**Kick-off: restaurant food delivery robot**

A restaurant group that runs its own machines and pays for their repairs wants a robot to carry dishes from kitchen to table, so that waiters walk less. We will build 1,500 a year.

It has to:
- carry three trays of 10 kg each, 30 kg in all. Every tray takes a dish 280 mm across and 120 mm high, and can be reached from both the kitchen side and the guests' side. Tray surfaces lie 450 to 1,000 mm above the floor, and staff can change the spacing for tall dishes
- drive at up to 1.2 m/s, and stop from that speed within 0.6 m on a level floor
- pass along aisles 700 mm wide and turn round in them
- stay under 1,400 mm high, so that staff can see over it
- climb 5 degree ramps fully loaded and cross 10 mm door sills
- stay put on such a ramp without power, yet let staff push it by hand
- run 9.5 hours between charges and recharge within 8 hours
- weigh no more than 50 kg empty, because two people lift it over steps
- stop when its front touches a foot or a chair, and have a stop button within reach
- survive a spilled drink or bowl of soup.

It must fit the charging docks already on site. These have two sprung contacts, 97 and 124 mm above the floor, with a magnet between them. They supply 29.4 V and up to 6 A, and send an infrared beacon. The dining rooms already have reflective ceiling markers for finding position.

The group's own technicians will change batteries, drive wheels and damaged covers on site with ordinary hexagon keys.

We build service robots and assemble them by hand. We have no welding shop, and this volume does not justify press tools.

## Design

**What the dining room asks**

1. **Load cases.** I plan for 44 kg empty, 43 for the pieces and 1 for the cables, so 74 kg or 726 N loaded. The hard cases are a loaded start on a 5 degree ramp, a stop from 1.2 m/s, a 10 mm sill, and a stop with only the top tray full.

**A bay open on two sides, in a body that turns in 700 mm**

2. **Round body, 500 mm across.** A rectangular body of 500 by 520 has a diagonal of 721 mm and could not turn in the aisle. The drum turns about its own centre. Its farthest point, the front bumper, sweeps a radius of 262 mm.

3. **Two side columns.** One column at the back would close a loading side and hold each 10 kg tray as a cantilever. Two columns leave a bay 388 mm wide between the liners. Each side keeps 53 mm for liner, column, cables and shell.

4. **Trays.** The tops of their mats lie 496.5, 696.5 and 856.5 mm above the floor. The tightest space is over the middle tray, 143 mm under the top tray's ledges. The top tray can move up 50 mm to a spare slot, and the middle one down 45 mm to another. That makes 188 mm over the middle tray, or 238 with both moved, and leaves 138 over the lowest.

**Grip that follows the payload**

5. **Rockers.** Rigid drive wheels between rigid casters would hang free on a sill. Sprung wheels set for 260 N together would take that from an empty robot of 432 N too, and leave little on the casters. So each drive wheel shares a rocker with a front caster. The pivot stands 84 mm before the axle and 82 mm behind the caster's swivel. If the whole weight stood on the frame, the drive wheels would carry 726 × 153/237 × 82/166 = 232 N. The motors' weight rests on them directly, so I expect about 260 N, and it grows with the payload.

6. **Rocker strength.** Half of those 232 N, 116 N a wheel, bends the 40 by 6 mm web by 116 × 84 = 9.7 N m, or 41 MPa. The wheel stands 90 mm outboard, which adds 24 MPa of twist, 58 MPa together. Three times that on a sill is still under 180 MPa, in S355. The rocker swings 6 degrees down and 7 up. A 10 mm difference between wheel and caster tilts it at most 3.9 degrees.

7. **Drive.** The ramp start at 0.3 m/s² takes 74 × (0.86 + 0.3) = 86 N, plus about 15 N of rolling drag. That is 101 × 0.0825/2 = 4.2 N m a wheel. A bought 6.5 inch hub motor gives 8 N m rated and 15 peak without gearing, and 1.2 m/s is 139 of its 200 rpm. A geared motor beside the wheel would take the room of rocker and battery. The hub's own bearings carry the wheel, and a split aluminium clamp holds its 17 mm shaft.

8. **Holding and stopping.** The ramp asks 74 × 0.86 × 0.0825/2 = 2.6 N m of each spring-applied brake, which has 5. The quick stop is set at 1.5 m/s²: 0.48 m and 0.8 s. With the load central, the mass above the pivots has its centre at an estimated 550 mm, so the rear casters lift at 9.81 × 84/(550 − 76) = 1.7 m/s². With the load more than about 25 mm forward they already lift in the quick stop. Long rubber droop stops then catch the nodding tower.

**A slim tower that carries 30 kg**

9. **Columns.** Each is a 20 by 60 mm aluminium box with a 5 mm wall and two ribs where the threads go. A side push of 60 N at the head, 30 N a column, bends it 30 × 721³/(3 × 69,000 × 28,800) = 1.9 mm. Angle posts bolt the columns to a 3 mm deck and a stainless brace on four 20 mm support posts.

10. **Tray support.** An aluminium frame 5 mm thick lies on two ledges screwed to the columns. If its two 20 mm bars alone took 100 N in the middle of 348 mm, they would see 8.7 N m, or 52 MPa. The plastic tray only spreads the load and catches spills.

**Power, contact and spills**

11. **Battery.** 25.2 V × 24 Ah is 605 Wh. At an estimated 60 W, 9.5 hours take 570 Wh. It lies low in the middle and slides out backward. Two copper bars at the back meet the dock.

12. **Stopping on touch.** A safety edge covers 60 degrees to each side of straight ahead, and cuts the drives and closes the brakes at once. It reaches down to 20 mm above the floor, because toes could pass under an edge at 34 mm. An apron on the front skirt backs it. At the foot of a ramp the floor rises 116 × 0.087 = 10 mm between front casters and edge, which leaves 10 mm. The stop button orders the quick stop, then cuts the drives' power after 1.0 s. A second button lifts the brakes while it is held.

13. **Sensing.** A lidar looks through a front slot. One depth camera looks down at the floor, and one up at table tops. A camera in the head reads the ceiling markers, and infrared receivers at the back find the dock.

14. **Cables and spills.** The computer's supply climbs the left column and its data the right. Rocker cables have slack. Upstands 7 mm high stand behind the liners' feet. The deck's cable holes have 9 mm collars, and cables sag before they reach them. An eave covers the dock board.

**Making 1,500 a year**

- *Covers, trays and lenses:* injection moulded. Waist panels, liners, pillar shells and head shells each use one mould for both places. Covers have 3 mm walls, and most tabs have open slots that need no side core.
- *Plates, brackets and frames:* laser cut, and bent where needed; no press tools or welds. Bores that set the wheels parallel are reamed in jigs.
- *Columns, posts and shaft clamps:* sawn from extrusions and drilled. Tray ledges come from flat bar.
- *Pins and round posts:* turned. *Contacts:* milled from copper. *Mats and foam pads:* die cut.
- *Rubber stops and spacers:* cut from tube. *Circuit boards:* four types, nine boards in all, made to our own layout.
- *Bought:* hub motors, casters, battery, driver, computer, screen, sensors, switches and fasteners.

**Assembly**

1. Fit skids, pivot brackets and stop posts to the base plate, then the rockers with motors and front casters.
2. Add rear casters, wheel housings, battery and driver.
3. Bolt on the deck, then columns and waist panels.
4. Hang in the board panel and sensors; fit the well and head frame.
5. Fit liners, ledges, head and pillar shells, head cover, skirts and trays.

**Service**

- Each skirt comes off by three screws underneath. The rear one bares boards and fuses, the front one the sensors. The battery then needs only its plugs pulled and its keeper removed.
- A motor slides out sideways with its housing.
- A ledge is unscrewed from inside the bay, with every shell in place.

**Check against the brief**

The changes named below are still missing from the model that follows, and its release waits for all of them.

- *Payload, 3 × 10 kg:* met on the figures above, with 52 MPa in the tray frame's bars where 6061-T6 yields at about 240; load test to follow.
- *Dish 280 by 120 mm:* met; 332 mm inside the bead and at least 143 mm high, or 138 under the lowered middle tray.
- *Access from both sides; tray heights:* met; 496.5 to 856.5 mm, or 906.5 in the upper spare slot, within the 450 to 1,000 asked.
- *Changing the spacing:* met in part; the top tray moves by 50 mm and the middle one by 45, but that takes hexagon keys. Trays and ledges that staff can move without tools must follow; a lock that closes by hand and carries 10 kg has to be worked out.
- *1.2 m/s:* met by motor speed.
- *Stop in 0.6 m:* 0.48 m by calculation, but a delay of 0.1 s before braking would use up the margin, so the delay of controls and driver has to be worked out. It needs friction of 111/260 = 0.43; to be tested, also with dishes set forward.
- *700 mm aisle:* met; it sweeps 524 mm.
- *Height:* met, 1,254 mm of 1,400.
- *5 degree ramp:* torque met. The driver is still set to start at 0.5 m/s², and must be held to 0.3 on ramps. Even then the start may need friction up to 0.48, or 0.53 with the ballast named below, because the climb shifts load to the rear casters, so a wet ramp is out of bounds; to be tested. Floors get mopped, so tyres that grip that well when wet must be found; failing that, staff must dry the ramp first.
- *10 mm sill:* rocker travel and the 19 mm under the skids suffice, but climbing isn't shown. From rest, a caster wheel of 32.5 mm radius needs a push of 1.04 times its load. For the front pair that is 1.042 × 237 = 247 N, or 10.2 N m a drive wheel: under the peak of 15, but more grip than the ramp start needs. The run-up it takes, or larger casters, must be worked out, then tested.
- *Holding without power:* brake torque met; the tyres need friction up to 0.29, to be tested. *Pushing by hand:* met only with the key on and charge in the battery, so missed when it is flat. The brakes must get a mechanical release too, within staff's reach and self-closing. How it gets to two brakes that swing with their rockers has to be worked out.
- *9.5 hours:* to be tested with a new battery; missed with a worn one. The reserve is 6 percent, which an ageing battery will lose: at 80 percent, 484 Wh last 8.1 hours. The pack and its housing must grow to 33.6 Ah, 677 Wh when worn to 80 percent. The pivot pins beside it and the board panel over its way out let it grow only in length, so new places for its keeper, plugs and cables have to be worked out.
- *Recharge in 8 hours:* 24/(6 − 2.4) = 6.7 hours even at 60 W, but 9.3 with 33.6 Ah. So in the dock the contactor must open, and screen, cameras and tray lights must be switched off. Computer and lidar then take 14 W, and I allow 20 W in all, which makes it 33.6/(6 − 0.8) = 6.5; the slow end of the charge is to be tested.
- *50 kg:* 44 kg estimated, but missed at 52.5 with 7.2 kg of ballast and 1.3 kg more battery, before the rear edge and brake release. Where to save at least 2.5 kg has to be worked out; to be weighed.
- *Front contact and stop button:* provided; stopping force to be tested, also with toes in flat shoes. The edge feels only what it meets 20 to 60 mm above the floor. Nothing senses obstacles behind while it backs into the dock. A second edge must guard the back, clear of the dock; its shape there, and a stop that still lets the robot drive forward, have to be worked out. After a touch at 1.2 m/s it runs on for 0.44 m, or about 1.1 m down a ramp with the ballast aboard. So the lidar must slow it to 0.5 m/s when anything stands within 1.2 m ahead. Even downhill that takes only (1.44 − 0.25)/(2 × 0.7) = 0.85 m, and after a touch it then runs on for 0.08 m, or 0.2 m down the ramp. A foot that the lidar overlooks still meets it at full speed, so the depth camera that looks at the floor must slow it too; how surely it picks out a foot has to be worked out.
- *Spills:* to be tested; the body sheds drips but is not sealed. What runs over the side of the middle tray can enter the open spare slot below it and reach a light board, so unused slots must get covers.
- *Dock and ceiling markers:* contact heights met, at 97 and 124 mm; beacon and marker reading to be tested.
- *Repairs with hexagon keys:* met for battery, motors and covers, though the skirt screws are reached through a gap of about 30 mm, and only 20 mm under the safety edge. The 2.5 mm key has a short arm of 18 mm, so its long arm passes 14 to 16.5 mm above the floor.

The main weak spot is a sudden brake closure, from power loss or the bumper. The stop button can cause it too on a downhill ramp, where the quick stop is set at 0.7 m/s² and takes 1.7 s from full speed, but the brakes close after 1.0 s. The brakes pull 2 × 5/0.0825 = 121 N. With 30 kg aboard and the rolling drag that makes 1.8 m/s², just past the point where the rear casters lift. With only the top tray full it is 2.4, against a limit of about 1.8. The tower then nods onto its droop stops, and a load far forward could overturn it. A full nod of 6 degrees lowers the safety edge by 178 × 0.105 = 19 mm, which leaves about 1 mm on a level floor. On a sill or at the foot of a ramp the edge strikes the floor, and so turns a quick stop into a brake closure; to be tested too. Heavy dishes belong on the lower trays, and this case must be tested first. Ballast on the rear shelves must keep the rear casters down here and in the quick stop, even with dishes set forward. Dishes of 280 mm can stand 57 mm forward, so it takes about 30 × 57/237 = 7.2 kg, and a tenth more grip on ramps and in the quick stop; to be tested. Only 6 kg are in hand, and in steel it would stand 57 mm high on the shelves, where the cables leave 27 mm. So its place has to be worked out together with the weight.

design.py (build123d, millimetres) builds the pieces and their assembly, and ends with product, the parts list, where each made piece names the folder of its shop programs. Its other words: bodies: what moves as one, the first standing still; joins: how the copies of a body hold; joints: a tree, each at 0 in the pose drawn; holds_by: the pair that keeps a setting, or hand, or load; stops: copies that meet at the end of a range; rolls: how it runs on the floor; cables: drawn only; order: each copy with the way it comes from, and how far; show: about six seconds of the product at work; along: threaded on before the wire is fixed; prop: only held or worked on; bends: pressed aside as the other moves; in_place: wound, tied or threaded where it sits; carries: the load of its use; yearly: how many are made in a year; spec: the ratings, loads, sizes and flows of such a product; drives: what moves each axis; tools: tool points with their payload. Part 1 of 4:

FILE: design.py
import math
from bisect import bisect
from functools import cache
from itertools import accumulate

from build123d import *

# The robot drives toward +y. Its back, with the charging contacts, faces -y.

# ---- Skin ----
WALL, SEAM, SKIRT_SEAM = 3, 0.4, 0.5
LONG_SEAM = 1.2  # at the ends of liners and pillars, which vary in length and grow with heat
RIM_LAND, RIM_BEVEL, DRAFT = 0.6, 0.25, 0.6  # draft of rims, tabs and seams
GATE_LAND = (12, 2.2)  # a rim is left square so wide and deep for its gate
CORNER_R, ROOT_R = 1.5, 0.8  # inside corners between the walls of a moulding, and at the roots of its ribs
DRUM_R, PILLAR_R = 250, 247
SKIRT_Z, WAIST_Z, PILLAR_Z, HEAD_Z, CHIN_Z = 30, 292, 445, 1037, 1148
BAY_X, RIM_X, RIM_Y = 194, 213, 110
PILLAR_TOP, PILLAR_CORNER_R, PILLAR_EDGE_R, PILLAR_TOP_SLOPE = 1216, 42, 16, 0.12
ROLL, ROLL_FULLNESS = 21, 4.5  # how the black faces roll over to the white rim
# The white rim round the bay: (x, z)
WAIST_RIM = [(0, 322), (55, 322), (108, 324), (140, 333), (168, 354), (187, 383), (198, 413), (205, PILLAR_Z)]
# The pillar's rim, from its foot up: (z, x)
PILLAR_ROWS = [(425, 202), (PILLAR_Z, 205), (480, 208.5), (540, 211.5), (620, 212.8), (700, RIM_X)]
FLARE_Z, FLARE_R = 640, 600  # below this the pillar widens into the waist
# Well, one row for each point of the waist's rim: x and z of its middle line, half depth of its flat, softness of the knee, share of the liner's roll
WELL_ROWS = [(0, 366, 125, 4, 0), (45, 366, 124, 4, 0), (88, 366, 119, 5, 0), (125, 368, 102, 12, 0.05), (155, 376, 85, 22, 0.25), (178, 396, 75, 25, 0.6), (190.5, 420, 70, 25, 0.9), (BAY_X, PILLAR_Z - SEAM / 2, 70, 25, 1)]
WELL_LIP = 1.6
WELL_UPSTAND = (7, 2.2, 0.8)  # behind the foot of each liner, against spills: high, thick, clear
WELL_COVE_YS = range(-114, 115, 12)  # sections of the round under each of its ledges
WELL_RING = (168, 178)  # half axes of the fine oval groove
# Head, from the middle out: x, half depth, top, fullness up and across
HEAD_ROWS = [(0, 169, 1251, 2, 6), (60, 167, 1251, 2, 6), (116, 159, 1250, 2, 6), (150, 146, 1244, 2.2, 6), (180, 128, 1231, 2.7, 6), (200, 116, 1222, 3.2, 6), (RIM_X, RIM_Y, 1217, 3.5, 6), (250, 100, 1200, 3.5, 6)]
# Arch under the head: x and z on it, slant of the section from upright, depth of the roll
ARCH_ROWS = [(0, 1092, 0, 54), (50, 1092, 3, 54), (95, 1092, 8, 54), (130, 1092, 16, 54), (155, 1090, 26, 52), (172, 1084, 38, 46), (184, 1074, 52, 37), (191, 1060, 68, 28), (BAY_X, HEAD_Z + SEAM / 2, 90, ROLL)]
ARCH_DRAFT = 0.012  # slope of the ceiling from its parting
CROWN_DRAFT = (0.016, 50)  # slope and reach of the ridge along the head's parting
# Edge of the glossy cover: corners (x, z) and their radius
COVER_EDGE, COVER_EDGE_R = [(131.5, 1146.5), (194, 1201), (194, 1300)], 50
CEILING_SCREWS = [(0, 126), (86, 114), (-86, 114), (156, 84), (-156, 84)]
CEILING_TAB_W, COVER_TAB_W = 9, 20
FACE_SCREW_X, FACE_SCREW_Z, ACCESS_D = 116, 1136, 6.5
TOUCH_KEY = (62, 36)
KEY_SLOT = (17, 9, 2)  # under the touch key, for the USB plug on its lead
SCREEN_FOOT, SCREEN_TILT, SCREEN_UP = (167, CHIN_Z), 40, 66  # flat for the screen: its lower edge (y, z), lean, and middle
SCREEN_GLASS, SCREEN_BODY = (176, 112, 1.5), (165, 100, 7)  # 7 inch panel in its usual outline
STOP_AT, STOP_TURRET = (-112, 120, 1220), 34  # it stands upright, so that a blow on it cannot tip the robot
STOP_HOLE, STOP_NOTCH = 16.2, (1.7, 17.9)  # 16 mm panel button with its keyway
RELEASE_HOLE = 12.2  # 12 mm panel button that lifts the brakes, across the screen from the stop button
RELEASE_FLANK = 4.6  # under the button's collar the hole's sides are straight for so long, where the mould's halves meet
UP_CAMERA_Y, UP_WINDOW_D, UP_WINDOW_Z = -54, 64, 1248.5
UP_CAMERA_PITCH, UP_CAMERA_Z, UP_CAMERA_D, UP_LAMPS = 80, 1236, 54, 12
WINDOW_D, WINDOW_T = 19, 2
GATE_FLAT = 0.5  # on a window's rim, so that the stub of its gate stays clear of the seat

# ---- Liner and trays ----
TRAY_ZS = (485, 685, 845)
SPARE_TRAY_ZS = (640, 895)  # lower for the middle tray, higher for the top one
LIGHT_ZS, LIGHT = (524, 724, 924), (96, 19)
LIGHT_SCREW_Y, LIGHT_BOARD_X = 57, 207
SPEAKER_Z, GRILLE_PITCH, GRILLE_HOLE = 968, 6.5, 3.5
GRILLE_FRAME, GRILLE_GROOVE = (60, 52, 7), (1, 0.4)  # the fine line round the grille
SPEAKER_SCREW_Y = 27
PILLAR_SCREW_Y, PILLAR_SCREW_ZS, PILLAR_SCREW_X = 86, (997, TRAY_ZS[0] - 12), 214
LINER_SCREW_ZS, LINER_FLOAT = (580, 790, 1010), 5.8  # the middle screw places the liner, and the others float in holes this wide
SLOT_H, SLOT_L, SPARE_SLOT_L = 10, 144, 180
TRAY_X, TRAY_Y, TRAY_BOW_R, TRAY_CORNER_R, TRAY_H = 193, 211, 560, 58, 16
TRAY_FLOOR, TRAY_WALL = 10, 2.5
TRAY_BEAD, TRAY_LEDGE = (4, 14), 13  # the raised bead runs between these insets, and so much further in along the liners
TRAY_FRAME_T, TRAY_FRAME_INSET, TRAY_FRAME_RING, TRAY_BAR_W, TRAY_BAR_Y = 5, 7, 32, 20, 55
TRAY_SCREW = (160, 88)
TRAY_HOLE = 3.6  # ISO 273 coarse for M3
LEDGE_SCREW_X = 180
MAT_T = 1.5
SQUARE_PLATE, ROUND_PLATE, BASKET, BASKET_WIRES = (205, 14), (210, 16), (275, 76), 28  # the dishes that it carries: across, high
BASKET_X = -14

# ---- Charging panel ----
PANEL, PANEL_Z, PANEL_T = (50, 166), 141, 3.5
PLINTH = (36, 44, 3.5)
CONTACT, CONTACT_ZS, CONTACT_R, CONTACT_SCREW_X, CONTACT_SUNK = (30, 10, 10), (97, 124), 3, 10, 1.5
TERMINAL_L, TERMINAL_HOLE, LUG_T, WAVE_T = 8, 7, 0.8, 0.5  # the brass post behind each contact, its ring lug and wave washer
DOCK_WINDOW_Z, DOCK_LAMP_Z, DOCK_SENSOR_Z = 202, 152, 110.5
PINHOLE_X, PINHOLE_Z, PINHOLE_D = 49, 145, 4
DOCK_BOARD, DOCK_BOARD_Y, DOCK_BOARD_Z, DOCK_SCREWS = (112, 82), -232, 176, (72, 46)
EAVE_X, EAVE_Y, EAVE_ZS, EAVE_T = 62, -224, (222, 232), 1.3  # the roof that sheds drips past the dock board

# ---- Front of the skirt ----
LIDAR_SLOT, LIDAR_SLOT_Y, LIDAR_BAND_Y = (222, 256), 130, 45
VISOR_Z, VISOR_OPENING = 160, (120, 58)
SWITCH_Z, SWITCH_X, SWITCH_RECESS, SWITCH_SEAT_Y, SWITCH_WALL = 94, 13, (50, 22), 247, 2.5
KEY_HOLE, KEY_FLATS, SOCKET_HOLE = 12.3, 10.8, 8.2
BUMPER_Z, BUMPER_H, BUMPER_T, BUMPER_ANGLE = 40, 40, 12, 60  # low enough for toes, high enough for ramps and for the key to the skirt's screws
BUMPER_HOLE, BUMPER_LEAD_Z = 9, 54  # behind the bumper and above the base plate, for the plug on its lead
SHELL_SCREWS, TAB_W = [(0, 237), (180, 154), (-180, 154)], 12  # of each skirt and waist panel
SKIRT_PLAY = 1  # in the slots of its tabs, so that a bump lays the skirt against the base plate
WAIST_RIB = (435, 1.2, 0.6)  # high, thick, clear of the column
FORK_W, FORK_T, CLIP_T, WAIST_SPACER, SPACER_SHANK = 18, 2, 0.5, (8, 3.5), (5.6, 2.5)
FORK_PLAY = (WAIST_SPACER[1] - FORK_T) / 2  # above and below each fork, for the scatter of the skirt's height

# ---- Chassis, hidden by the skirt ----
# On each side a rocker joins the drive wheel and the front caster, and shares its load between them. The frame stands on the two pivots and the rear casters.
# So the drive wheels carry a third of the weight, whatever the payload and on ramps and sills too, and their wide track steadies the tower.
PLATE_R, PLATE_Z, PLATE_T = 246.5, 36, 5
PLATE_TOP = PLATE_Z + PLATE_T
EDGE_BREAK, MOUTH_BREAK = 0.5, 0.2  # under the base plate, where hands lift the robot: its outline, and the holes that nothing covers
WHEEL_R, WHEEL_W, WHEEL_X = 82.5, 50, 190
SHAFT_D, SHAFT_FLATS, SHAFT_END_X = 17, 15, 80
BRAKE_D, BRAKE_X, BRAKE_NOTCH = 76, 143, (138, 60)
CASTER_H, CASTER_R, CASTER_TRAIL, CASTER_HOLES = 96, 32.5, 20, 42
FRONT_CASTER, REAR_CASTER, POCKET_R, POCKET_MOUTH = (90, 166), (115, -153), 59, 80  # as far out as their swing inside the skirt allows
ROCKER_X, ROCKER_Z, ROCKER_W, ROCKER_T, ROCKER_TAIL, EAR_W = 100, CASTER_H, 72, 6, -66, 30
ROCKER_BEND_R, TAIL_W, EAR_END = 10, 48, 14  # the inside radius of the ears' bends, the web's width over the clamp, and the ears' round end under the pivot
NOSE_EDGE, NOSE_TAPER = 8, 22  # the rocker's nose: its rim round the caster's screws, and the length over which it widens
PIVOT_Y, PIVOT_Z, PIVOT_D, PIVOT_PLAY, ROCK = 84, 76, 10, 0.05, (-6, 7)
BUSH_D, BUSH_PRESS, BUSH_FLANGE = 12, 0.04, (18, 1)
BRACKET_T, CHEEK_GAP, CHEEK_TOP, BRACKET_SCREW_X = 5, 0.7, PIVOT_Z + 15, 26  # a wave washer presses in each gap; the screws stand close to the cheeks
DOWEL, BRACKET_DOWEL_X, SADDLE_DOWEL_Y = (5, 10), 13, 16  # the dowels and the saddle's vee set the wheels parallel
DOWEL_SLOT = (6, 5.04)  # of each pair, one dowel places its piece in a hole, and the other clocks it in a slot
PIN_HEAD, PIN_TAIL, PIN_CHAMFER, PIN_RELIEF, CLIP_GROOVE = (15, 3), 4, 0.8, 0.3, (8, 1.05)  # groove for DIN 6799 8
CLAMP, CLAMP_HOLES, CLAMP_GAP, CAP_WEB, VEE_ANGLE = (44, 44), 28, 2, 14, 60
STOP_POST_Y, STOP_POST_D, STOP_POST_TOP, STOP_POST_SLOT, STOP_WASHER = -42, 10, 130, (-43, 20), (22, 6.6, 2)
# The droop stop is long and soft: the rocker meets it halfway down and squeezes it from there, which catches the tower when it nods in a hard stop
BUFFER_D, BUFFER_BORE, BUMP_L, DROOP_L, STOP_SLEEVE = 22, 9, 12, 28, (20, 4.5, 20)
HOUSING_X, HOUSING_R, HOUSING_RISE, HOUSING_T, HOUSING_SCREW, HOUSING_FLOOR_R = (157, 223), 92, 10, 2, (205, 101), 244
SPACER = (16, 4.5)
# The right rear shelf; the two leave the battery's way out free between them
REAR_POSTS = [(68, -206), (180, -131), (100, -86)]
REAR_OUTLINE = [(59, -215), (77, -215), (98, -183), (145, -183), (189, -142), (189, -122), (145, -122), (109, -77), (91, -77), (84, -122), (84, -165), (59, -197)]
SKID_X, SKID_W, SKID_T, SKID_YS, SKID_SCREW_YS, SKID_RAMP = 19, 20, 5, (198, 238), (214, 229), (30, 22)
BATTERY, BATTERY_Y, FOAM_T, FOAM_GAP = (100, 190, 93), -5, 10, 7
PAD, PAD_X, BATTERY_NOSE = (28, 130), 21, (20, 5)
PACK_LEADS, PACK_PLUG_Z, PACK_PLUG_L = {"plus": 20, "minus": 4, "data": -7, "chassis": -18}, 70, 12
FRONT_STANDOFF, REAR_STANDOFF, CASE_T, CASE_DROP = (36, 100), (58, -92), 2, 66  # from the battery's middle
KEEPER, KEEPER_T, KEEPER_SCREW = (44, 28, 30), 3, (12, -120)
DRIVER, DRIVER_HOLES = (97, 150, 31), (84, 138)
SUPPORT, SUPPORT_D = (180, 108), 20
BRACE_T, BRACE_Y, BRACE_FLANGE, BRACE_FLANGE_X = 2.5, 125, 24, 160
BRACE_SCREW_XS, BRACE_SCREW_Z = (-140, -60, 60, 140), 270
DECK_R, DECK_T, DECK_TOP = 245, 3, WAIST_Z - CLIP_T - WAIST_SPACER[1]
DECK_Z = DECK_TOP - DECK_T
BRACE_Z = DECK_Z - BRACE_T
WELL_PROP, PROP_BUFFER = 60, (12, 5)
LIDAR_Y, LIDAR_TRAY_Z, LIDAR_HOLES, SHEET_T = 185, 207, 44, 2
LIDAR_CABLE, CAMERA_BRACKET_SCREW, CAMERA_BRACKET_W = (0, 226, 16), (53, 229), 120
DEPTH_CAMERA, DEPTH_CAMERA_HOLES = (90, 25, 25), 45
# One camera looks down at the floor and one up at table tops: tilt, and height along the bracket from its knee (y, z)
CAMERA_KNEE, DOWN_CAMERA, TABLE_CAMERA = (195, 150), (-20, 41), (35, -30)

# ---- Columns and head frame, hidden by the shells ----
COLUMN, COLUMN_X, COLUMN_TOP, COLUMN_WALLS = (20, 60), 214, 1146, (5, 2.5)
COLUMN_HOLE_Y, COLUMN_RIB = 18, (9, 12)
POST_T, POST_FOOT, POST_L, POST_TOP = 10, 64, 110, PILLAR_Z - SEAM / 2 - WALL
POST_BOLT_ZS, POST_FOOT_HOLES, WELL_SCREW_Y, WELL_THREAD = (325, 415), [(x, y) for x in (162, 190) for y in (-42, 42)], 44, 10
ADAPTER_L, ADAPTER_W, ADAPTER_T = 140, 40, 8
CABLE_BRACE, CABLE_BRACE_ZS, TIE_YS = (126, 16, 2), (620, 765), (34, 57)
FRAME_Z, FRAME_T, FRAME_Y, FRAME_SCREW_Z = 1120, 2.5, 138, 1136
COVER_TAB_T, COVER_TAB_PLAY, COVER_TAB_NOSE = 3, 0.15, (3, 18)  # the nose that leads a tab in: long, taper
COMPUTER, COMPUTER_HOLES, COMPUTER_Y = (140, 100, 38), (128, 70), -30
# The computer's sockets, from the middle of its foot: (x, y) on top for the cover's leads, and (side, y, z) in its ends
TOP_PORTS, CAMERA_PORTS = [(x, 42) for x in (-25, 0, 25)], [(1, y, 29) for y in (2, 20)]
END_PORTS = {"supply": (-1, -18, 29), "serial": (1, -18, 29), "left speaker": (-1, -18, 13), "right speaker": (1, -18, 13), "left antenna": (-1, 18, 11), "right antenna": (1, 18, 11)}
PLUGS = {"USB": (12, 4.5), "Stop": (10, 5), "Release": (6, 4)}  # the tongue of each kind
TONGUE_L, PLUG_L, PLUG_GRIP = 7, 16, 0.04
ANTENNA = (150, 0)
BOARD_PANEL, BOARD_PANEL_Z = (324, 140, 3), 210
BOARD_T, STANDOFF_L = 1.6, 10
# Places on the board panel: (x, z)
POWER_BOARD, POWER_BOARD_AT = (120, 100), (-98, 213)
CONTROL_BOARD, CONTROL_BOARD_AT = (120, 80), (98, 208)
CONTACTOR_AT, FUSE_AT, LOGIC_FUSE_AT, UNIT_HOLES = (0, 166), (0, 200), (-78, 151), 54
GROUND_STUD, PANEL_CABLES = (-140, 149), (0, 236)
LIGHT_BOARD = (124, 24)
BOARD_EDGE = 5  # from a board's edge to its screws
# Middle of each socket on its board
POWER_PLUGS = {"battery": (-38, -41), "socket": (-14, -40), "contacts": (26, -40), "key": (-36, 40), "release": (-8, 41), "brakes": (14, 41), "coil": (38, 41),
               "stop": (-52, 24), "head": (-52, -14), "control": (53, -12)}
CONTROL_PLUGS = {"supply": (-52, -7), "driver": (2, 33), "battery": (0, -33), "bumper": (-52, 22), "lidar": (28, 33), "computer": (53, 14), "dock": (-25, -33),
                 "left lights": (-34, 33), "right lights": (53, -12)}
DOCK_PLUGS = {"control": (-18, 4), "sensor": (20, -18)}
LIGHT_PLUG = (44, 0)
CABLE_HOLES, CABLE_HOLE_D = [(-85, 20), (85, 30), (-98, -172), (98, -172)], 40
COLLAR, DRIP = 9, 7  # against spills: the height of the deck's grommets, and how far a cable sags before it reaches one

CLINCH = {3: (4.2, 6.3, 1.5), 4: (5.4, 7.9, 2)}  # self-clinching nuts: hole, body, height
LEAD_IN = 0.5  # chamfer of a reamed seat
CLEAR = {3: 3.4, 4: 4.5, 5: 5.5, 6: 6.6}
UP = (Align.CENTER, Align.CENTER, Align.MIN)
DOWN = (Align.CENTER, Align.CENTER, Align.MAX)
SIDES = (-1, 1)


# ---- Sculpted faces ----
def between(rows, at):
    """The row at that value of its first column, on smooth curves that never overshoot the given rows."""
    k = min(max(bisect([r[0] for r in rows], at) - 1, 0), len(rows) - 2)
    rate = lambda i, c: (rows[i + 1][c] - rows[i][c]) / (rows[i + 1][0] - rows[i][0])
    step = rows[k + 1][0] - rows[k][0]
    t, out = min(max((at - rows[k][0]) / step, 0), 1), []
    for c in range(1, len(rows[0])):
        pairs = [(rate(max(i - 1, 0), c), rate(min(i, len(rows) - 2), c)) for i in (k, k + 1)]
        p, q = (2 * a * b / (a + b) * step if a * b > 0 else 0 for a, b in pairs)
        out.append((1 + 2 * t) * (1 - t) ** 2 * rows[k][c] + t * (1 - t) ** 2 * p + t * t * (3 - 2 * t) * rows[k + 1][c] + t * t * (t - 1) * q)
    return out


def stations(rows, count):
    """(side, row) at even steps through the rows, from the left end over the middle to the right end."""
    numbered = [(k, *r) for k, r in enumerate(rows)]
    return [(1 if k >= 0 else -1, between(numbered, abs(k) * (len(rows) - 1) / count)) for k in range(-count, count + 1)]


def spaced(points, count):
    """Points at even steps along a fine line."""
    run = [0, *accumulate((b - a).length for a, b in zip(points, points[1:]))]
    spots = [(bisect(run, s := run[-1] * k / (count - 1)) - 1, s) for k in range(1, count - 1)]
    return [points[0], *(points[i] + (points[i + 1] - points[i]) * ((s - run[i]) / (run[i + 1] - run[i])) for i, s in spots), points[-1]]


def sunk(grid, depth):
    """The sections of a face, moved that deep into the wall, each within its own plane."""
    out = []
    for i, row in enumerate(grid):
        normal = (row[len(row) // 2] - row[0]).cross(row[-1] - row[0]).normalized()
        before, after, moved = grid[max(i - 1, 0)], grid[min(i + 1, len(grid) - 1)], []
        for j, point in enumerate(row):
            along = row[min(j + 1, len(row) - 1)] - row[max(j - 1, 0)]
            inward = normal.cross(along).normalized()
            lean = abs(along.cross(after[j] - before[j]).normalized().dot(inward))
            moved.append(point + inward * (depth / max(lean, 0.6)))
        out.append(moved)
    return out


def curve(points):
    return Edge.make_spline(points, parameters=list(range(len(points))))


def skin(grid):
    """A wall behind the face through these sections."""
    return Solid.make_loft([Wire([curve(a), Edge.make_line(a[-1], b[-1]), curve(b[::-1]), Edge.make_line(b[0], a[0])]) for a, b in zip(grid, sunk(grid, WALL))])


def filled(grid, depth, corners=lambda row: []):
    """All that lies deeper than depth behind the face; corners close each section on its far side."""
    wires = []
    for row in sunk(grid, depth):
        back = [row[-1], *corners(row), row[0]]
        wires.append(Wire([curve(row), *(Edge.make_line(a, b) for a, b in zip(back, back[1:]))]))
    return Solid.make_loft(wires)


def roll(depth, reach):
    """The share of its full half depth that a black face has reached so far from the bay."""
    return (1 - (1 - min(max(depth / reach, 0), 1)) ** 2) ** (1 / ROLL_FULLNESS)


def head_depth(x, z):
    """Half the depth of the head at x and z."""
    half, top, up, across = between(HEAD_ROWS, abs(x))
    rise, low = max(z - CHIN_Z, 0) / (top - CHIN_Z), min(max((z - HEAD_Z) / 63, 0), 1)
    return (RIM_Y + (half - RIM_Y) * low * low * (3 - 2 * low)) * max(1 - rise**up, 0) ** (1 / across)


def crowded(k, count):
    """0 to 1, in steps that crowd toward both ends."""
    t = (1 - math.cos(math.pi * k / count)) / 2
    return t * t * (3 - 2 * t)


@cache
def head_grid():
    """The back half of the head, in sections that fan round the arch."""
    grid = []
    for side, (x0, z0, slant, reach) in stations(ARCH_ROWS, 24):
        dx, dz = math.sin(math.radians(slant)), math.cos(math.radians(slant))
        depth = lambda h: head_depth(x0 + h * dx, z0 + h * dz) * max(1 - (max(x0 + h * dx - RIM_X - 3, 0) / 34) ** 3, 0) ** (1 / 3)
        inside, outside = 0, 300
        for _ in range(40):
            inside, outside = ((inside + outside) / 2, outside) if depth((inside + outside) / 2) > 0 else (inside, (inside + outside) / 2)
        fine = []
        for k in range(161):
            h = outside * crowded(k, 160)
            y = depth(h) * roll(h, reach)
            h += y * ARCH_DRAFT * max(1 - h / reach, 0) + (h > reach) * CROWN_DRAFT[0] * max(CROWN_DRAFT[1] - y, 0)
            fine.append(Vector(side * (x0 + h * dx), -y, z0 + h * dz))
        grid.append(spaced(fine, 41))
    return grid


@cache
def cover_grid():
    """The top of the head, in sections across it."""
    grid, foot = [], CHIN_Z - 15
    for x in range(-204, 205, 17):
        top = between(HEAD_ROWS, abs(x))[1]
        half = [(head_depth(x, z), z) for z in (foot + (top - foot) * crowded(k, 120) for k in range(121))]
        grid.append(spaced([Vector(x, -y, z) for y, z in half] + [Vector(x, y, z) for y, z in half[-2::-1]], 49))
    return grid


def pillar_half(z):
    return RIM_Y + FLARE_R - math.sqrt(FLARE_R**2 - max(FLARE_Z - z, 0) ** 2)


def pillar_rim(z):
    """x and y of the pillar's white rim."""
    x, centre_y = between(PILLAR_ROWS, z)[0], pillar_half(z) - PILLAR_EDGE_R
    centre_x = math.sqrt((PILLAR_R - PILLAR_EDGE_R) ** 2 - centre_y**2)
    return x, centre_y + math.sqrt(PILLAR_EDGE_R**2 - (x - centre_x) ** 2)


@cache
def liner_grid(past=0):
    """The right liner, in level sections, carried on past both ends by so much."""
    grid, low, high = [], PILLAR_Z - SEAM / 2 + LONG_SEAM - past, HEAD_Z + SEAM / 2 - LONG_SEAM + past
    for z in (low + (high - low) * k / 20 for k in range(21)):
        x, y = pillar_rim(z)
        full = y / roll(x - BAY_X, ROLL)
        half = [(h, full * roll(h, ROLL)) for h in ((x - BAY_X + 4) * crowded(k, 120) for k in range(121))]
        draft = ARCH_DRAFT * min((z - low) / (high - low), 1) ** 12  # toward its top it takes on the head's draft
        half = [(h + y * draft * max(1 - h / ROLL, 0), y) for h, y in half]
        grid.append(spaced([Vector(BAY_X + h, -y, z) for h, y in half[::-1]] + [Vector(BAY_X + h, y, z) for h, y in half[1:]], 45))
    return grid


def waist_r(z):
    return DRUM_R + (PILLAR_R - DRUM_R) * (z - WAIST_Z) / (PILLAR_Z - WAIST_Z)


@cache
def well_grid():
    """The well, in sections that fan round the foot of the bay."""
    grid, rim = [], roll(WAIST_RIM[-1][0] - BAY_X, ROLL)
    rows = [(*row, x, min(z, PILLAR_Z - SEAM / 2)) for row, (x, z) in zip(WELL_ROWS, WAIST_RIM)]
    for side, (x0, z0, flat, soft, share, x1, z1) in stations(rows, 14):
        middle, way = Vector(side * x0, 0, z0), Vector(side * (x1 - x0), 0, z1 - z0)
        half = math.sqrt(waist_r(z1) ** 2 - x1**2)
        knee = lambda y: math.log1p(math.exp((y - flat) / soft)) + math.log1p(math.exp((-y - flat) / soft)) - 2 * math.log1p(math.exp(-flat / soft))
        rolled = lambda y: 1 - math.sqrt(1 - abs(rim * y / half) ** ROLL_FULLNESS)
        drop = lambda y: ((1 - share) * knee(y) / knee(half) + share * rolled(y) / rolled(half)) * (way.length - WELL_LIP)
        grid.append([middle + way.normalized() * drop(y) + Vector(0, y, 0) for y in (half * 1.04 * k / 26 for k in range(-26, 27))])
    return grid


def far_side(row):
    """Corners that carry a section of the well out to both sides and close it behind."""
    way = ((row[0] + row[-1]) / 2 - row[len(row) // 2]).normalized()
    a, b = (Vector(p.X, math.copysign(330, p.Y), p.Z) for p in (row[-1], row[0]))
    return [a, a + way * 150, b + way * 150, b]


def bay(inset=0.0, z0=WAIST_Z, z1=PILLAR_Z):
    """What the white shells leave open, through the whole robot: the waist's opening, or the pillars' above it."""
    with BuildPart() as opening:
        with BuildSketch(Plane.XZ):
            with BuildLine():
                if z0 < PILLAR_Z:
                    rim = [(side * x, z) for side, (x, z) in stations(WAIST_RIM, 14)]
                    edge = Spline([(-rim[-1][0] - 2, PILLAR_Z + 10), *rim, (rim[-1][0] + 2, PILLAR_Z + 10)])
                    Line(edge @ 1, edge @ 0)
                else:
                    heights = range(PILLAR_ROWS[0][0], PILLAR_ROWS[-1][0] + 1, 25)
                    for side in SIDES:
                        Spline([(side * between(PILLAR_ROWS, z)[0], z) for z in heights])
                    Polyline((RIM_X, heights[-1]), (RIM_X, z1), (-RIM_X, z1), (-RIM_X, heights[-1]))
                    Line((-PILLAR_ROWS[0][1], heights[0]), (PILLAR_ROWS[0][1], heights[0]))
            make_face()
        extrude(amount=400, both=True)
    if z0 < PILLAR_Z:
        return opening.part.scale(1 - inset / (PILLAR_Z - WAIST_RIM[0][1]), about=(0, 0, PILLAR_Z))
    return Pos(-inset, 0, 0) * opening.part


def waist_cone(depth, z0, z1):
    return Solid.make_cone(waist_r(z0) - depth, waist_r(z1) - depth, z1 - z0, Plane((0, 0, z0), x_dir=(0, 1, 0), z_dir=(0, 0, 1)))


@cache
def pillar_body(depth):
    """The right pillar as a solid, that much under its outer face."""
    top, half, foot = PILLAR_TOP - depth, RIM_Y - depth, PILLAR_Z - 50
    with BuildSketch(Plane.YZ.offset(RIM_X)) as outline:
        with BuildLine():
            FilletPolyline((half, FLARE_Z), (half, top), (-half, top), (-half, FLARE_Z), radius=PILLAR_CORNER_R - depth)
            flares = [TangentArc((s * half, FLARE_Z), (s * (pillar_half(foot) - depth), foot), tangent=(0, -1)) for s in SIDES]
            Line(flares[0] @ 1, flares[1] @ 1)
        make_face()
    way = Vector(1, 0, -PILLAR_TOP_SLOPE)
    with BuildPart() as body:
        add(Solid.extrude(outline.sketch.face().translate(way * -70), way * 120))
        with Locations((0, 0, PILLAR_Z - 25 - depth)):
            Cylinder(PILLAR_R - depth, 900, rotation=(0, 0, 180), align=UP, mode=Mode.INTERSECT)
        face = body.faces().sort_by(Axis.X)[-1]
        fillet(face.edges().sort_by(Axis.Z)[1:], PILLAR_EDGE_R - depth)
    return body.part


def cover_opening(grow):
    """What the glossy cover takes of the head."""
    with BuildPart() as opening:
        with BuildSketch(Plane.XZ) as outline:
            Polygon(*COVER_EDGE, *((-x, z) for x, z in COVER_EDGE[::-1]), align=None)
            fillet(outline.vertices().filter_by(lambda v: v.Y < COVER_EDGE[-1][1]), COVER_EDGE_R)
            offset(amount=grow, kind=Kind.INTERSECTION)
        extrude(amount=400, both=True, taper=-DRAFT)
    return opening.part


SCREEN_PLANE = Plane((0, *SCREEN_FOOT), x_dir=(-1, 0, 0), z_dir=(0, math.cos(math.radians(SCREEN_TILT)), math.sin(math.radians(SCREEN_TILT))))


@cache
def cover_body(depth):
    """The glossy cover as a solid, that much under its outer face."""
    with BuildPart() as body:
        add(filled(cover_grid(), depth))
        with Locations(SCREEN_PLANE.offset(-depth)):
            Box(600, 400, 100, align=UP, mode=Mode.SUBTRACT)
    return body.part


def boss(foot, way, length, d, taper=1.0):
    """A cone with draft: d across at foot, growing along way."""
    return Solid.make_cone(d / 2, d / 2 + length * math.tan(math.radians(taper)), length, Plane(foot, z_dir=way))


def rod(foot, way, length, d):
    return Solid.make_cylinder(d / 2, length, Plane(foot, z_dir=way))


def tab(x, y, z0, screw, width=TAB_W, reach=30, below=0, above=0, slot=None, play=0, thick=WALL):
    """A level tab that reaches in from a back wall to a screw at (x, -y), with a slot that is open toward the parting. Behind the seat, its free faces have that much draft."""
    seat = 1.25 * screw
    grow = lambda angle: (reach - seat) * math.tan(math.radians(angle))
    with BuildPart() as piece:
        with BuildSketch(Plane.YZ.offset(x)):
            with Locations((-y, z0)):
                Polygon((seat, 0), (seat, thick), (-seat, thick), (-reach, thick + grow(above)), (-reach, -grow(below)), (-seat, 0), align=None)
        extrude(amount=width, both=True)
        with BuildSketch(Plane.XY.offset(z0)):
            with Locations((x, -y + seat)):
                Trapezoid(width + reach / 30, reach + seat, 89, align=(Align.CENTER, Align.MAX))
            with Locations((x, -y + 10 - play)):
                SlotCenterToCenter(20, slot or CLEAR[screw], rotation=90, mode=Mode.SUBTRACT)
        extrude(amount=3 * WALL, both=True, mode=Mode.INTERSECT)
    return piece.part


def half_ring(r0, z0, r1, z1):
    """The back half of a round wall. Its rims are bevelled toward the outside, which gives them draft."""
    with BuildPart() as ring:
        with BuildSketch(Plane.XZ):
            Polygon((r0 - WALL, z0), (r0 - WALL + RIM_LAND, z0), (r0, z0 + RIM_BEVEL), (r1, z1 - RIM_BEVEL), (r1 - WALL + RIM_LAND, z1), (r1 - WALL, z1), align=None)
        revolve(axis=-Axis.Z, revolution_arc=180)
        split(bisect_by=Plane.XZ.offset(SEAM / 2))
    return ring.part


def gate_land(z0, z1):
    """The strip of the drum's wall, in the middle of the back, on which the edge gate stands."""
    width, depth = GATE_LAND
    with BuildPart() as land:
        with BuildSketch(Plane.XY.offset(z0)):
            Circle(DRUM_R - WALL + depth)
            Circle(DRUM_R - WALL, mode=Mode.SUBTRACT)
            Rectangle(width, DRUM_R, align=(Align.CENTER, Align.MAX), mode=Mode.INTERSECT)
        extrude(amount=z1 - z0)
    return land.part


# ---- Shells ----
SKIRT_TOP = WAIST_Z - SKIRT_SEAM


@cache
def skirt_half():
    with BuildPart() as skirt:
        add(half_ring(DRUM_R, SKIRT_Z, DRUM_R, SKIRT_TOP))
        # tabs that are screwed under the base plate, and forks that slide round the spacers on the deck
        within = rod((0, 0, 0), (0, 0, 1), WAIST_Z + 10, 2 * (DRUM_R - WALL + RIM_LAND / 2))
        add([tab(x, y, PLATE_Z - WALL, 4, below=DRAFT, play=SKIRT_PLAY) & within for x, y in SHELL_SCREWS])
        add([tab(x, y, DECK_TOP + FORK_PLAY, 4, FORK_W, above=DRAFT, slot=WAIST_SPACER[0] + 0.6, thick=FORK_T) & within for x, y in SHELL_SCREWS])
    return skirt.part


def back_plane(y, z=0):
    """An upright sketch plane at y that looks toward -y."""
    return Plane((0, y, z), x_dir=(1, 0, 0), z_dir=(0, -1, 0))


PANEL_SEAT_Y = -DRUM_R + PANEL_T
PANEL_BACK_Y = PANEL_SEAT_Y + 2.5
DOCK_BOSSES = [(sx * DOCK_SCREWS[0] / 2, DOCK_BOARD_Z + 10 + sz * DOCK_SCREWS[1] / 2) for sx in SIDES for sz in SIDES]
PANEL_HOLES = [(0, DOCK_LAMP_Z, 3), (0, DOCK_SENSOR_Z, 6.2), (0, DOCK_WINDOW_Z, WINDOW_D - 4), *((s * CONTACT_SCREW_X, z, CLEAR[3]) for s in SIDES for z in CONTACT_ZS),
               *((0, z, TERMINAL_HOLE) for z in CONTACT_ZS)]


def make_rear_skirt():
    with BuildPart() as skirt:
        add([skirt_half(), gate_land(SKIRT_TOP - RIM_BEVEL, SKIRT_TOP)])
        # recess for the charging panel
        with BuildSketch(back_plane(PANEL_BACK_Y, PANEL_Z)):
            SlotOverall(PANEL[1] + 5, PANEL[0] + 5, rotation=90)
        extrude(amount=3.5)
        with BuildSketch(back_plane(PANEL_SEAT_Y, PANEL_Z)):
            SlotOverall(PANEL[1] + 2 * SEAM, PANEL[0] + 2 * SEAM, rotation=90)
        extrude(amount=10, taper=-1, mode=Mode.SUBTRACT)
        add([rod((x, -DRUM_R - 1, z), (0, 1, 0), 10, d) for x, z, d in PANEL_HOLES], mode=Mode.SUBTRACT)
        add([rod((s * PINHOLE_X, -DRUM_R, PINHOLE_Z), (0, 1, 0), 12, PINHOLE_D) for s in SIDES], mode=Mode.SUBTRACT)
        # bosses for the dock board
        add([boss((x, DOCK_BOARD_Y, z), (0, -1, 0), 13.5, 6.5) for x, z in DOCK_BOSSES])
        add([rod((x, DOCK_BOARD_Y, z), (0, -1, 0), 12, 2.3) for x, z in DOCK_BOSSES], mode=Mode.SUBTRACT)
        # eave over the dock board
        with BuildPart():
            with BuildSketch(back_plane(EAVE_Y)):
                gable = [(-EAVE_X, EAVE_ZS[0]), (0, EAVE_ZS[1]), (EAVE_X, EAVE_ZS[0])]
                Polygon(*gable, *((x, z + EAVE_T) for x, z in gable[::-1]), align=None)
            extrude(amount=DRUM_R + EAVE_Y, taper=-DRAFT)
            Cylinder(DRUM_R - WALL + RIM_LAND / 2, WAIST_Z, align=UP, mode=Mode.INTERSECT)
    return skirt.part


def make_front_skirt():  # built like the rear one and turned round
    with BuildPart() as skirt:
        add(skirt_half())
        # an apron that backs the bumper below the skirt's rim
        with BuildPart():
            add(half_ring(DRUM_R, BUMPER_Z - BUMPER_H / 2, DRUM_R, SKIRT_Z + 2))
            split(bisect_by=Plane.XZ.offset(DRUM_R * math.cos(math.radians(BUMPER_ANGLE))))
        slot_z, slot_h = sum(LIDAR_SLOT) / 2, LIDAR_SLOT[1] - LIDAR_SLOT[0]
        # the lidar's slot runs out in a shallow band at each side
        with BuildPart(mode=Mode.SUBTRACT):
            with Locations((0, -LIDAR_BAND_Y, slot_z)):
                Box(600, 300, slot_h + 4, align=(Align.CENTER, Align.MAX, Align.CENTER))
            Cylinder(DRUM_R - 1, 400, align=UP, mode=Mode.SUBTRACT)
        with BuildSketch(back_plane(-LIDAR_SLOT_Y + 20, slot_z)):
            RectangleRounded(2 * math.sqrt((DRUM_R - WALL) ** 2 - LIDAR_SLOT_Y**2), slot_h - 4, 8)
        extrude(amount=150, taper=-0.6, mode=Mode.SUBTRACT)
        with BuildSketch(back_plane(-215, VISOR_Z)):
            RectangleRounded(*VISOR_OPENING, 8)
        extrude(amount=40, taper=-1, mode=Mode.SUBTRACT)
        # flat recess for the key switch and the charging socket
        with BuildSketch(back_plane(SWITCH_WALL - SWITCH_SEAT_Y, SWITCH_Z)):
            SlotOverall(*(size + 2 * SWITCH_WALL for size in SWITCH_RECESS))
        extrude(amount=SWITCH_WALL + 1)
        with BuildSketch(back_plane(-SWITCH_SEAT_Y, SWITCH_Z)):
            SlotOverall(*SWITCH_RECESS)
        extrude(amount=10, taper=-2, mode=Mode.SUBTRACT)
        with BuildSketch(back_plane(SWITCH_WALL - SWITCH_SEAT_Y, SWITCH_Z)):
            with Locations((SWITCH_X, 0)):
                Circle(KEY_HOLE / 2)
                Rectangle(KEY_FLATS, 2 * KEY_HOLE, mode=Mode.INTERSECT)
            with Locations((-SWITCH_X, 0)):
                Circle(SOCKET_HOLE / 2)
        extrude(amount=SWITCH_WALL, mode=Mode.SUBTRACT)
        add(rod((0, -DRUM_R + 6, BUMPER_LEAD_Z), (0, -1, 0), 8, BUMPER_HOLE), mode=Mode.SUBTRACT)
    return skirt.part


def make_waist_panel():
    with BuildPart() as waist:
        add([half_ring(DRUM_R, WAIST_Z, waist_r(PILLAR_Z), PILLAR_Z), gate_land(WAIST_Z, WAIST_Z + RIM_BEVEL)])
        # slotted tabs that carry clip nuts and are screwed to the deck from below
        within = waist_cone(WALL - RIM_LAND / 2, WAIST_Z - 5, PILLAR_Z)
        add([tab(x, y, WAIST_Z, 4, above=DRAFT) & within for x, y in SHELL_SCREWS])
        # a rib at each end that passes a knock on to the column
        z, thick, clear = WAIST_RIB
        with BuildPart():
            with BuildSketch(back_plane(-SEAM / 2, z)):
                with Locations([(s * (COLUMN_X + COLUMN[0] + clear + 10), 0) for s in SIDES]):
                    Rectangle(20, thick)
            extrude(amount=COLUMN[1] * 1.5, taper=-DRAFT)
            add(within, mode=Mode.INTERSECT)
        add(bay(), mode=Mode.SUBTRACT)
    return waist.part


def well_side(depth):
    return filled(well_grid(), depth, far_side)


WELL_SCREW_X = COLUMN_X - POST_T / 2


def behind_liner(*levels):
    """A strip along the foot of the right liner, through these levels: z, and from what depth to what depth behind the liner's face."""
    wires = []
    for z, *depths in levels:
        a, b = ([Vector(p.X, p.Y * (1 - (z - POST_TOP) / 5000), z) for p in sunk(liner_grid(), depth)[0][4:-4]] for depth in depths)
        wires.append(Wire([curve(a), Edge.make_line(a[-1], b[-1]), curve(b[::-1]), Edge.make_line(b[0], a[0])]))
    return Solid.make_loft(wires, ruled=True)


def well_cove(wall):
    """The round in the corner between the well's wall and the ledge under the right liner"""
    wires, reach = [], CORNER_R - 0.03
    for y in WELL_COVE_YS:
        at, out = wall.find_intersection_points(Axis((0, y, POST_TOP - CORNER_R), (1, 0, 0)))[-1]
        centre = Vector(at.X + reach * math.hypot(1, out.Z / out.X), y, POST_TOP - reach)
        arc = [centre + Vector(0, 0, CORNER_R).rotate(Axis.Y, -angle) for angle in (0, 40, 80)]
        wires.append(Wire([Edge.make_three_point_arc(*arc), *Wire.make_polygon([arc[-1], centre + Vector(-1.5, 0, 1.5) * CORNER_R, arc[0]], close=False).edges()]))
    return Solid.make_loft(wires)


def make_well():
    wall = skin(well_grid())
    with BuildPart() as well:
        add(wall)
        add(waist_cone(0, WAIST_Z, PILLAR_Z + 5), mode=Mode.INTERSECT)
        add(bay(SEAM), mode=Mode.INTERSECT)
        with BuildPart(mode=Mode.SUBTRACT):
            with BuildSketch(Plane.XY.offset(WAIST_Z)):
                Ellipse(*WELL_RING)
                Ellipse(WELL_RING[0] - 1.2, WELL_RING[1] - 1.2, mode=Mode.SUBTRACT)
            extrude(amount=140)
            add(well_side(0.35), mode=Mode.SUBTRACT)
        # flanges that are screwed to the column posts
        with BuildSketch(Plane.XY.offset(POST_TOP)):
            with Locations([(s * (BAY_X + 2.4 + COLUMN_X - 0.5) / 2, 0) for s in SIDES]):
                Rectangle(COLUMN_X - 0.5 - BAY_X - 2.4, POST_L)
            with GridLocations(2 * WELL_SCREW_X, 2 * WELL_SCREW_Y, 2, 2):
                Circle(CLEAR[4] / 2, mode=Mode.SUBTRACT)
        extrude(amount=WALL)
        # upstands that keep a spill on the liners out of the seam
        (high, thick, clear), top = WELL_UPSTAND, POST_TOP + WALL
        near, far = WALL + clear, WALL + clear + thick
        strips = [behind_liner((POST_TOP, WALL / 2, far + 1), (top, WALL / 2, far + 1)), behind_liner((top, near, far), (top + high, near + 0.2, far - 0.2))]
        add([strip.rotate(Axis.Z, angle) for strip in strips for angle in (0, 180)])
        for depth in (near, far):
            fillet([min(well.edges(), key=lambda e: (e @ 0.5 - Vector(s * (BAY_X + depth), 0, top)).length) for s in SIDES], ROOT_R)
        add([well_cove(wall).rotate(Axis.Z, angle) for angle in (0, 180)])
    return well.part


def make_pillar_shell():
    with BuildPart() as pillar:
        add(pillar_body(0))
        split(bisect_by=Plane.XY.offset(PILLAR_Z + LONG_SEAM))
        add(bay(0, PILLAR_Z, 1300), mode=Mode.SUBTRACT)
        add(pillar_body(WALL), mode=Mode.SUBTRACT)
        # bosses for the screws that come through the liner
        feet = [(PILLAR_SCREW_X, s * PILLAR_SCREW_Y, z) for s in SIDES for z in PILLAR_SCREW_ZS]
        within = rod((0, 0, PILLAR_Z), (0, 0, 1), 800, 2 * PILLAR_R - WALL)
        add([boss(foot, (1, 0, 0), 22, 6, 0.7) & within for foot in feet])
        add([boss(Vector(foot) + Vector(13, 0, 0), (-1, 0, 0), 14, 2.2, 0.5) for foot in feet], mode=Mode.SUBTRACT)
    return pillar.part


def side_plane(x, z=0):
    """An upright sketch plane at x that looks toward +x."""
    return Plane((x, 0, z), x_dir=(0, 1, 0), z_dir=(1, 0, 0))


LENS_SEAT_X = BAY_X + WALL + 0.6
LEDGE_TOP = TRAY_FLOOR - TRAY_WALL - TRAY_FRAME_T  # above a tray's lower edge
ADAPTER_ZS = [z + LEDGE_TOP - ADAPTER_T / 2 for z in (*TRAY_ZS, *SPARE_TRAY_ZS)]


def make_liner():
    with BuildPart() as liner:
        add(skin(liner_grid()))
        add(bay(SEAM, PILLAR_Z, 1300), mode=Mode.INTERSECT)
        # behind the face: seats for lenses and speaker, bosses for light boards, speaker, column and pillar
        with BuildSketch(*(side_plane(LENS_SEAT_X, z) for z in LIGHT_ZS)):
            SlotOverall(LIGHT[0] + 7, LIGHT[1] + 7)
        with BuildSketch(side_plane(LENS_SEAT_X, SPEAKER_Z)):
            Circle(22)
            Circle(19.5, mode=Mode.SUBTRACT)
        extrude(amount=-2)
        small = [(LIGHT_BOARD_X, s * LIGHT_SCREW_Y, z) for s in SIDES for z in LIGHT_ZS] + [(LIGHT_BOARD_X, s * SPEAKER_SCREW_Y, SPEAKER_Z) for s in SIDES]
        large = [(COLUMN_X, 0, z) for z in LINER_SCREW_ZS]
        cups = [(PILLAR_SCREW_X, s * PILLAR_SCREW_Y, z) for s in SIDES for z in PILLAR_SCREW_ZS]
        add([boss(foot, (-1, 0, 0), foot[0] - BAY_X - 2, d) for feet, d in ((small, 6), (large, 8.5)) for foot in feet])
        behind = filled(liner_grid(), WALL / 2, lambda row: [Vector(PILLAR_R, p.Y, p.Z) for p in (row[-1], row[0])])
        add(Compound([boss(foot, (-1, 0, 0), foot[0] - BAY_X, 10) for foot in cups]) & behind)
        cuts = [boss((BAY_X + WALL, *foot[1:]), (1, 0, 0), 20, d, 0.5) for feet, d in ((small, 2.2), (large, 3.1)) for foot in feet]
        cuts += [boss((x - 2.5, y, z), (-1, 0, 0), 20, ACCESS_D - 0.4) for x, y, z in cups] + [rod(foot, (-1, 0, 0), 3, 3.2) for foot in cups]
        with BuildSketch(side_plane(BAY_X - 1)) as openings:
            with Locations([(0, z) for z in ADAPTER_ZS[: len(TRAY_ZS)]]):
                RectangleRounded(SLOT_L, SLOT_H, 1.5)
            with Locations([(0, z) for z in ADAPTER_ZS[len(TRAY_ZS) :]]):
                SlotOverall(SPARE_SLOT_L, SLOT_H)
            with Locations([(0, z) for z in LIGHT_ZS]):
                SlotOverall(LIGHT[0] + SEAM, LIGHT[1] + SEAM)
            with Locations([(GRILLE_PITCH * (i + j / 2), SPEAKER_Z + GRILLE_PITCH * j * math.sin(math.pi / 3)) for i in range(-3, 4) for j in range(-3, 4) if i * i + i * j + j * j <= 7]):
                Circle(GRILLE_HOLE / 2)
        extrude(amount=11, mode=Mode.SUBTRACT)
        with BuildSketch(side_plane(BAY_X - 1, SPEAKER_Z)):
            RectangleRounded(*GRILLE_FRAME)
            RectangleRounded(*(size - 2 * GRILLE_GROOVE[0] for size in GRILLE_FRAME[:2]), GRILLE_FRAME[2] - GRILLE_GROOVE[0], mode=Mode.SUBTRACT)
        extrude(amount=1 + GRILLE_GROOVE[1], mode=Mode.SUBTRACT)
        add(cuts, mode=Mode.SUBTRACT)
    return liner.part


@cache
def head_room():
    return filled(head_grid(), WALL / 2)


FACE_BOSS_Y = FRAME_Y + COVER_TAB_T + 2 * COVER_TAB_PLAY


def make_head_shell():
    with BuildPart() as shell:
        add(skin(head_grid()))
        add(cover_opening(SEAM / 2), mode=Mode.SUBTRACT)
        with Locations((0, -SEAM / 2, HEAD_Z - 10)):
            Box(2 * (RIM_X - SEAM), 200, 300, align=(Align.CENTER, Align.MAX, Align.MIN), mode=Mode.INTERSECT)
        # tabs under the head frame and bosses in front of the cover's tabs
        face = [Vector(s * FACE_SCREW_X, -FACE_BOSS_Y, FACE_SCREW_Z) for s in SIDES]
        inner = [tab(x, y, FRAME_Z - WALL, 3, CEILING_TAB_W, 70, DRAFT, DRAFT) for x, y in CEILING_SCREWS] + [boss(foot, (0, -1, 0), 25, 10.5) for foot in face]
        add(Compound(inner) & head_room())
        holes = [boss(foot - Vector(0, 2.5, 0), (0, -1, 0), 25, ACCESS_D - 0.4) for foot in face] + [rod(foot, (0, -1, 0), 3, CLEAR[3]) for foot in face]
        add(holes, mode=Mode.SUBTRACT)
        add(ceiling_holes(), mode=Mode.SUBTRACT)
    return shell.part


def ceiling_holes():
    return [rod((x, -y, FRAME_Z - 8), (0, 0, -1), 40, ACCESS_D) for x, y in CEILING_SCREWS]


def screen_recess():
    """The seat of the screen's glass, whose upper side lies back to leave the mould"""
    width, height, depth = SCREEN_GLASS
    with BuildPart() as recess:
        for level, wider, higher in ((-depth, 0.6, 0), (depth, 0.8, 4.6)):
            with BuildSketch(SCREEN_PLANE.offset(level)):
                with Locations((0, SCREEN_UP + higher / 2)):
                    RectangleRounded(width + wider, height + wider + higher, 4.3)
        loft()
    return recess.part

def screen_holes():
    """The window for the screen and the hole for the release button"""
    behind = SCREEN_PLANE.offset(-WALL)
    with BuildPart() as window:
        with BuildSketch(behind):
            with Locations((0, SCREEN_UP)):
                RectangleRounded(SCREEN_BODY[0] + 1, SCREEN_BODY[1] + 1, 2)
        extrude(amount=WALL - SCREEN_GLASS[2])
    with BuildPart() as button:
        with BuildSketch(behind):
            with Locations((STOP_AT[0], SCREEN_UP)):
                Circle(RELEASE_HOLE / 2)
                Rectangle(RELEASE_HOLE, RELEASE_FLANK)
        extrude(amount=WALL)
    return [window.part, button.part]


def turret(depth):
    """The stop button's turret as a solid, that much under its outer face"""
    x, y, z = STOP_AT
    with BuildPart() as body:
        add(boss((x, y, z - depth), (0, 0, -1), 45, STOP_TURRET - 2 * depth))
        fillet(body.edges().sort_by(Axis.Z)[-1], WALL + 0.5 - depth)
    return body.part


HEAD_TOP = HEAD_ROWS[0][2]
COVER_TABS = [(sx * FACE_SCREW_X, sy * (FRAME_Y + FACE_BOSS_Y) / 2) for sx in SIDES for sy in SIDES]
UP_CAMERA_SCREWS = [(s * UP_CAMERA_PITCH / 2, UP_CAMERA_Y) for s in SIDES]


def cover_tab_holes():
    return [rod((x, y - 3, FACE_SCREW_Z), (0, 1, 0), 6, CLEAR[3]) for x, y in COVER_TABS]


def cover_room():
    """The room under the cover, rounded where the screen's flat meets the skin"""
    with BuildPart() as room:
        add(cover_body(WALL))
        fillet(room.faces().filter_by(SCREEN_PLANE)[0].edges(), WALL)
    return room.part


def make_head_cover():
    with BuildPart() as cover:
        add(cover_body(0))
        add(cover_opening(-SEAM / 2), mode=Mode.INTERSECT)
        add(turret(0))
        add([cover_room(), turret(WALL)], mode=Mode.SUBTRACT)
        # tabs for the face screws, each with a gusset and a nose, bosses for the ceiling camera, and the seat of its window
        with BuildPart(mode=Mode.PRIVATE) as ribs:
            with BuildSketch(Plane.XY.offset(CHIN_Z - 4)):
                with Locations(COVER_TABS):
                    Rectangle(COVER_TAB_W, COVER_TAB_T)
            extrude(amount=100, taper=-0.5)
            with BuildSketch(Plane.XY.offset(CHIN_Z + 2)):
                with Locations([(x, y + math.copysign(15, y)) for x, y in COVER_TABS]):
                    Rectangle(1.4, 30)
            extrude(amount=90, taper=-0.5)
            add(cover_body(WALL / 2), mode=Mode.INTERSECT)
            with BuildSketch(Plane.XY.offset(FACE_SCREW_Z - 3)) as tips:
                with Locations(COVER_TABS):
                    Rectangle(COVER_TAB_W, COVER_TAB_T)
            extrude(amount=CHIN_Z - 4 - FACE_SCREW_Z + 3)
            extrude(tips.sketch, amount=COVER_TAB_NOSE[0], dir=(0, 0, -1), taper=COVER_TAB_NOSE[1])
            add(boss((0, UP_CAMERA_Y, UP_WINDOW_Z - 2.5), (0, 0, 1), WALL, UP_WINDOW_D + 5))
            add([boss((x, y, UP_CAMERA_Z), (0, 0, 1), HEAD_TOP - 1.5 - UP_CAMERA_Z, 6) for x, y in UP_CAMERA_SCREWS])
        add(ribs.part)
        add([screen_recess(), *screen_holes()], mode=Mode.SUBTRACT)
        with BuildSketch(Plane.XY.offset(HEAD_TOP - 1)):
            SlotOverall(TOUCH_KEY[0] + 0.6, TOUCH_KEY[1] + 0.6)
        extrude(amount=3, mode=Mode.SUBTRACT)
        with BuildSketch(Plane.XY.offset(HEAD_TOP)):
            RectangleRounded(*KEY_SLOT)
        extrude(amount=-2 * WALL, mode=Mode.SUBTRACT)
        with BuildSketch(Plane(STOP_AT)):
            Circle(STOP_HOLE / 2)
            Rectangle(STOP_NOTCH[0], STOP_NOTCH[1] - STOP_HOLE / 2, align=(Align.CENTER, Align.MAX))
        extrude(amount=-WALL, mode=Mode.SUBTRACT)
        holes = [boss((0, UP_CAMERA_Y, UP_WINDOW_Z), (0, 0, 1), 4, UP_WINDOW_D + SEAM), rod((0, UP_CAMERA_Y, UP_WINDOW_Z), (0, 0, -1), 4, UP_WINDOW_D - 6)]
        add(holes + [boss((x, y, HEAD_TOP - 4), (0, 0, -1), 20, 2.1, 0.5) for x, y in UP_CAMERA_SCREWS], mode=Mode.SUBTRACT)
        add(cover_tab_holes(), mode=Mode.SUBTRACT)
    return cover.part


def tray_outline(inset=0.0, ledge=0):
    with BuildSketch() as outline:
        Rectangle(2 * (TRAY_X - inset - ledge), 3 * TRAY_Y)
        for side in SIDES:
            with Locations((0, side * (TRAY_BOW_R - TRAY_Y))):
                Circle(TRAY_BOW_R - inset, mode=Mode.INTERSECT)
        fillet(outline.vertices(), TRAY_CORNER_R - inset)
    return outline.sketch


def tray_windows(margin=0):
    """The three openings of a tray's frame"""
    with BuildSketch() as windows:
        add(tray_outline(TRAY_FRAME_INSET + TRAY_FRAME_RING + margin))
        with GridLocations(0, 2 * TRAY_BAR_Y, 1, 2):
            Rectangle(2 * TRAY_X, TRAY_BAR_W + 2 * margin, mode=Mode.SUBTRACT)
    return windows.sketch


TRAY_SCREWS = [(sx * TRAY_SCREW[0], sy * TRAY_SCREW[1]) for sx in SIDES for sy in SIDES]
COUNTERSINK = 6.72  # for ISO 10642 M3


def tray_bead(depth):
    """The bead round a tray as a solid, that much under its outer face."""
    foot, inset = Pos(0, 0, TRAY_FLOOR - depth), 0.85 * depth
    with BuildPart() as bead:
        extrude(foot * tray_outline(TRAY_BEAD[0] + inset, TRAY_LEDGE), amount=TRAY_H - TRAY_FLOOR, taper=10)
        extrude(foot * tray_outline(TRAY_BEAD[1] - inset, TRAY_LEDGE), amount=TRAY_H, taper=-10, mode=Mode.SUBTRACT)
        fillet(bead.edges().group_by(Axis.Z)[-1], TRAY_WALL + 0.5 - depth)
    return bead.part


def tray_moulding():
    """The tray before it is drilled."""
    underside = TRAY_FLOOR - TRAY_WALL
    with BuildPart() as tray:
        extrude(tray_outline(), amount=TRAY_FLOOR, taper=2)
        fillet(tray.edges().group_by(Axis.Z)[-1], 2)
        add(tray_bead(0))
        # underside: cored out under floor and bead, with ribs in the openings of its frame
        with BuildPart(mode=Mode.SUBTRACT) as hollow:
            extrude(tray_outline(TRAY_WALL), amount=underside, taper=2)
            fillet(hollow.edges().group_by(Axis.Z)[-1], CORNER_R)
        add(tray_bead(TRAY_WALL), mode=Mode.SUBTRACT)
        with BuildSketch(Plane.XY.offset(underside)):
            with GridLocations(70, 0, 5, 1):
                Rectangle(1.8, 2 * TRAY_Y)
            with GridLocations(0, 115, 1, 3):
                Rectangle(280, 1.8)
            add(tray_windows(1), mode=Mode.INTERSECT)
        extrude(amount=1 - underside, taper=1)
        # notches for the ledges
        with Locations([(s * TRAY_X, 0, 0) for s in SIDES]):
            Box(10, ADAPTER_L + 2, LEDGE_TOP + 0.3, align=UP, mode=Mode.SUBTRACT)
    return tray.part


def make_tray():
    with BuildPart() as tray:
        add(tray_moulding())
        with Locations([(x, y, TRAY_FLOOR) for x, y in TRAY_SCREWS]):
            CounterSinkHole(TRAY_HOLE / 2, COUNTERSINK / 2, TRAY_WALL + 1, 90)
    return tray.part


def make_tray_mat():
    with BuildPart() as mat:
        with BuildSketch():
            add(tray_outline(TRAY_BEAD[1] + 3, TRAY_LEDGE))
            with Locations([(x + math.copysign(5, x), y) for x, y in TRAY_SCREWS]):  # it leaves the screws free
                SlotCenterToCenter(10, 9, mode=Mode.SUBTRACT)
        extrude(amount=MAT_T)
    return mat.part


def make_light_lens():
    """Its flange lies on z = 0, and its face looks down."""
    with BuildPart() as lens:
        with BuildSketch():
            SlotOverall(LIGHT[0] + 6, LIGHT[1] + 6)
        extrude(amount=1.5)
        with BuildSketch():
            SlotOverall(*LIGHT)
        extrude(amount=BAY_X - LENS_SEAT_X, taper=1)
        with BuildSketch(Plane.XY.offset(1.5)):
            SlotOverall(LIGHT[0] - 4, LIGHT[1] - 4)
        extrude(amount=BAY_X - LENS_SEAT_X + 0.5, taper=1, mode=Mode.SUBTRACT)
    return lens.part
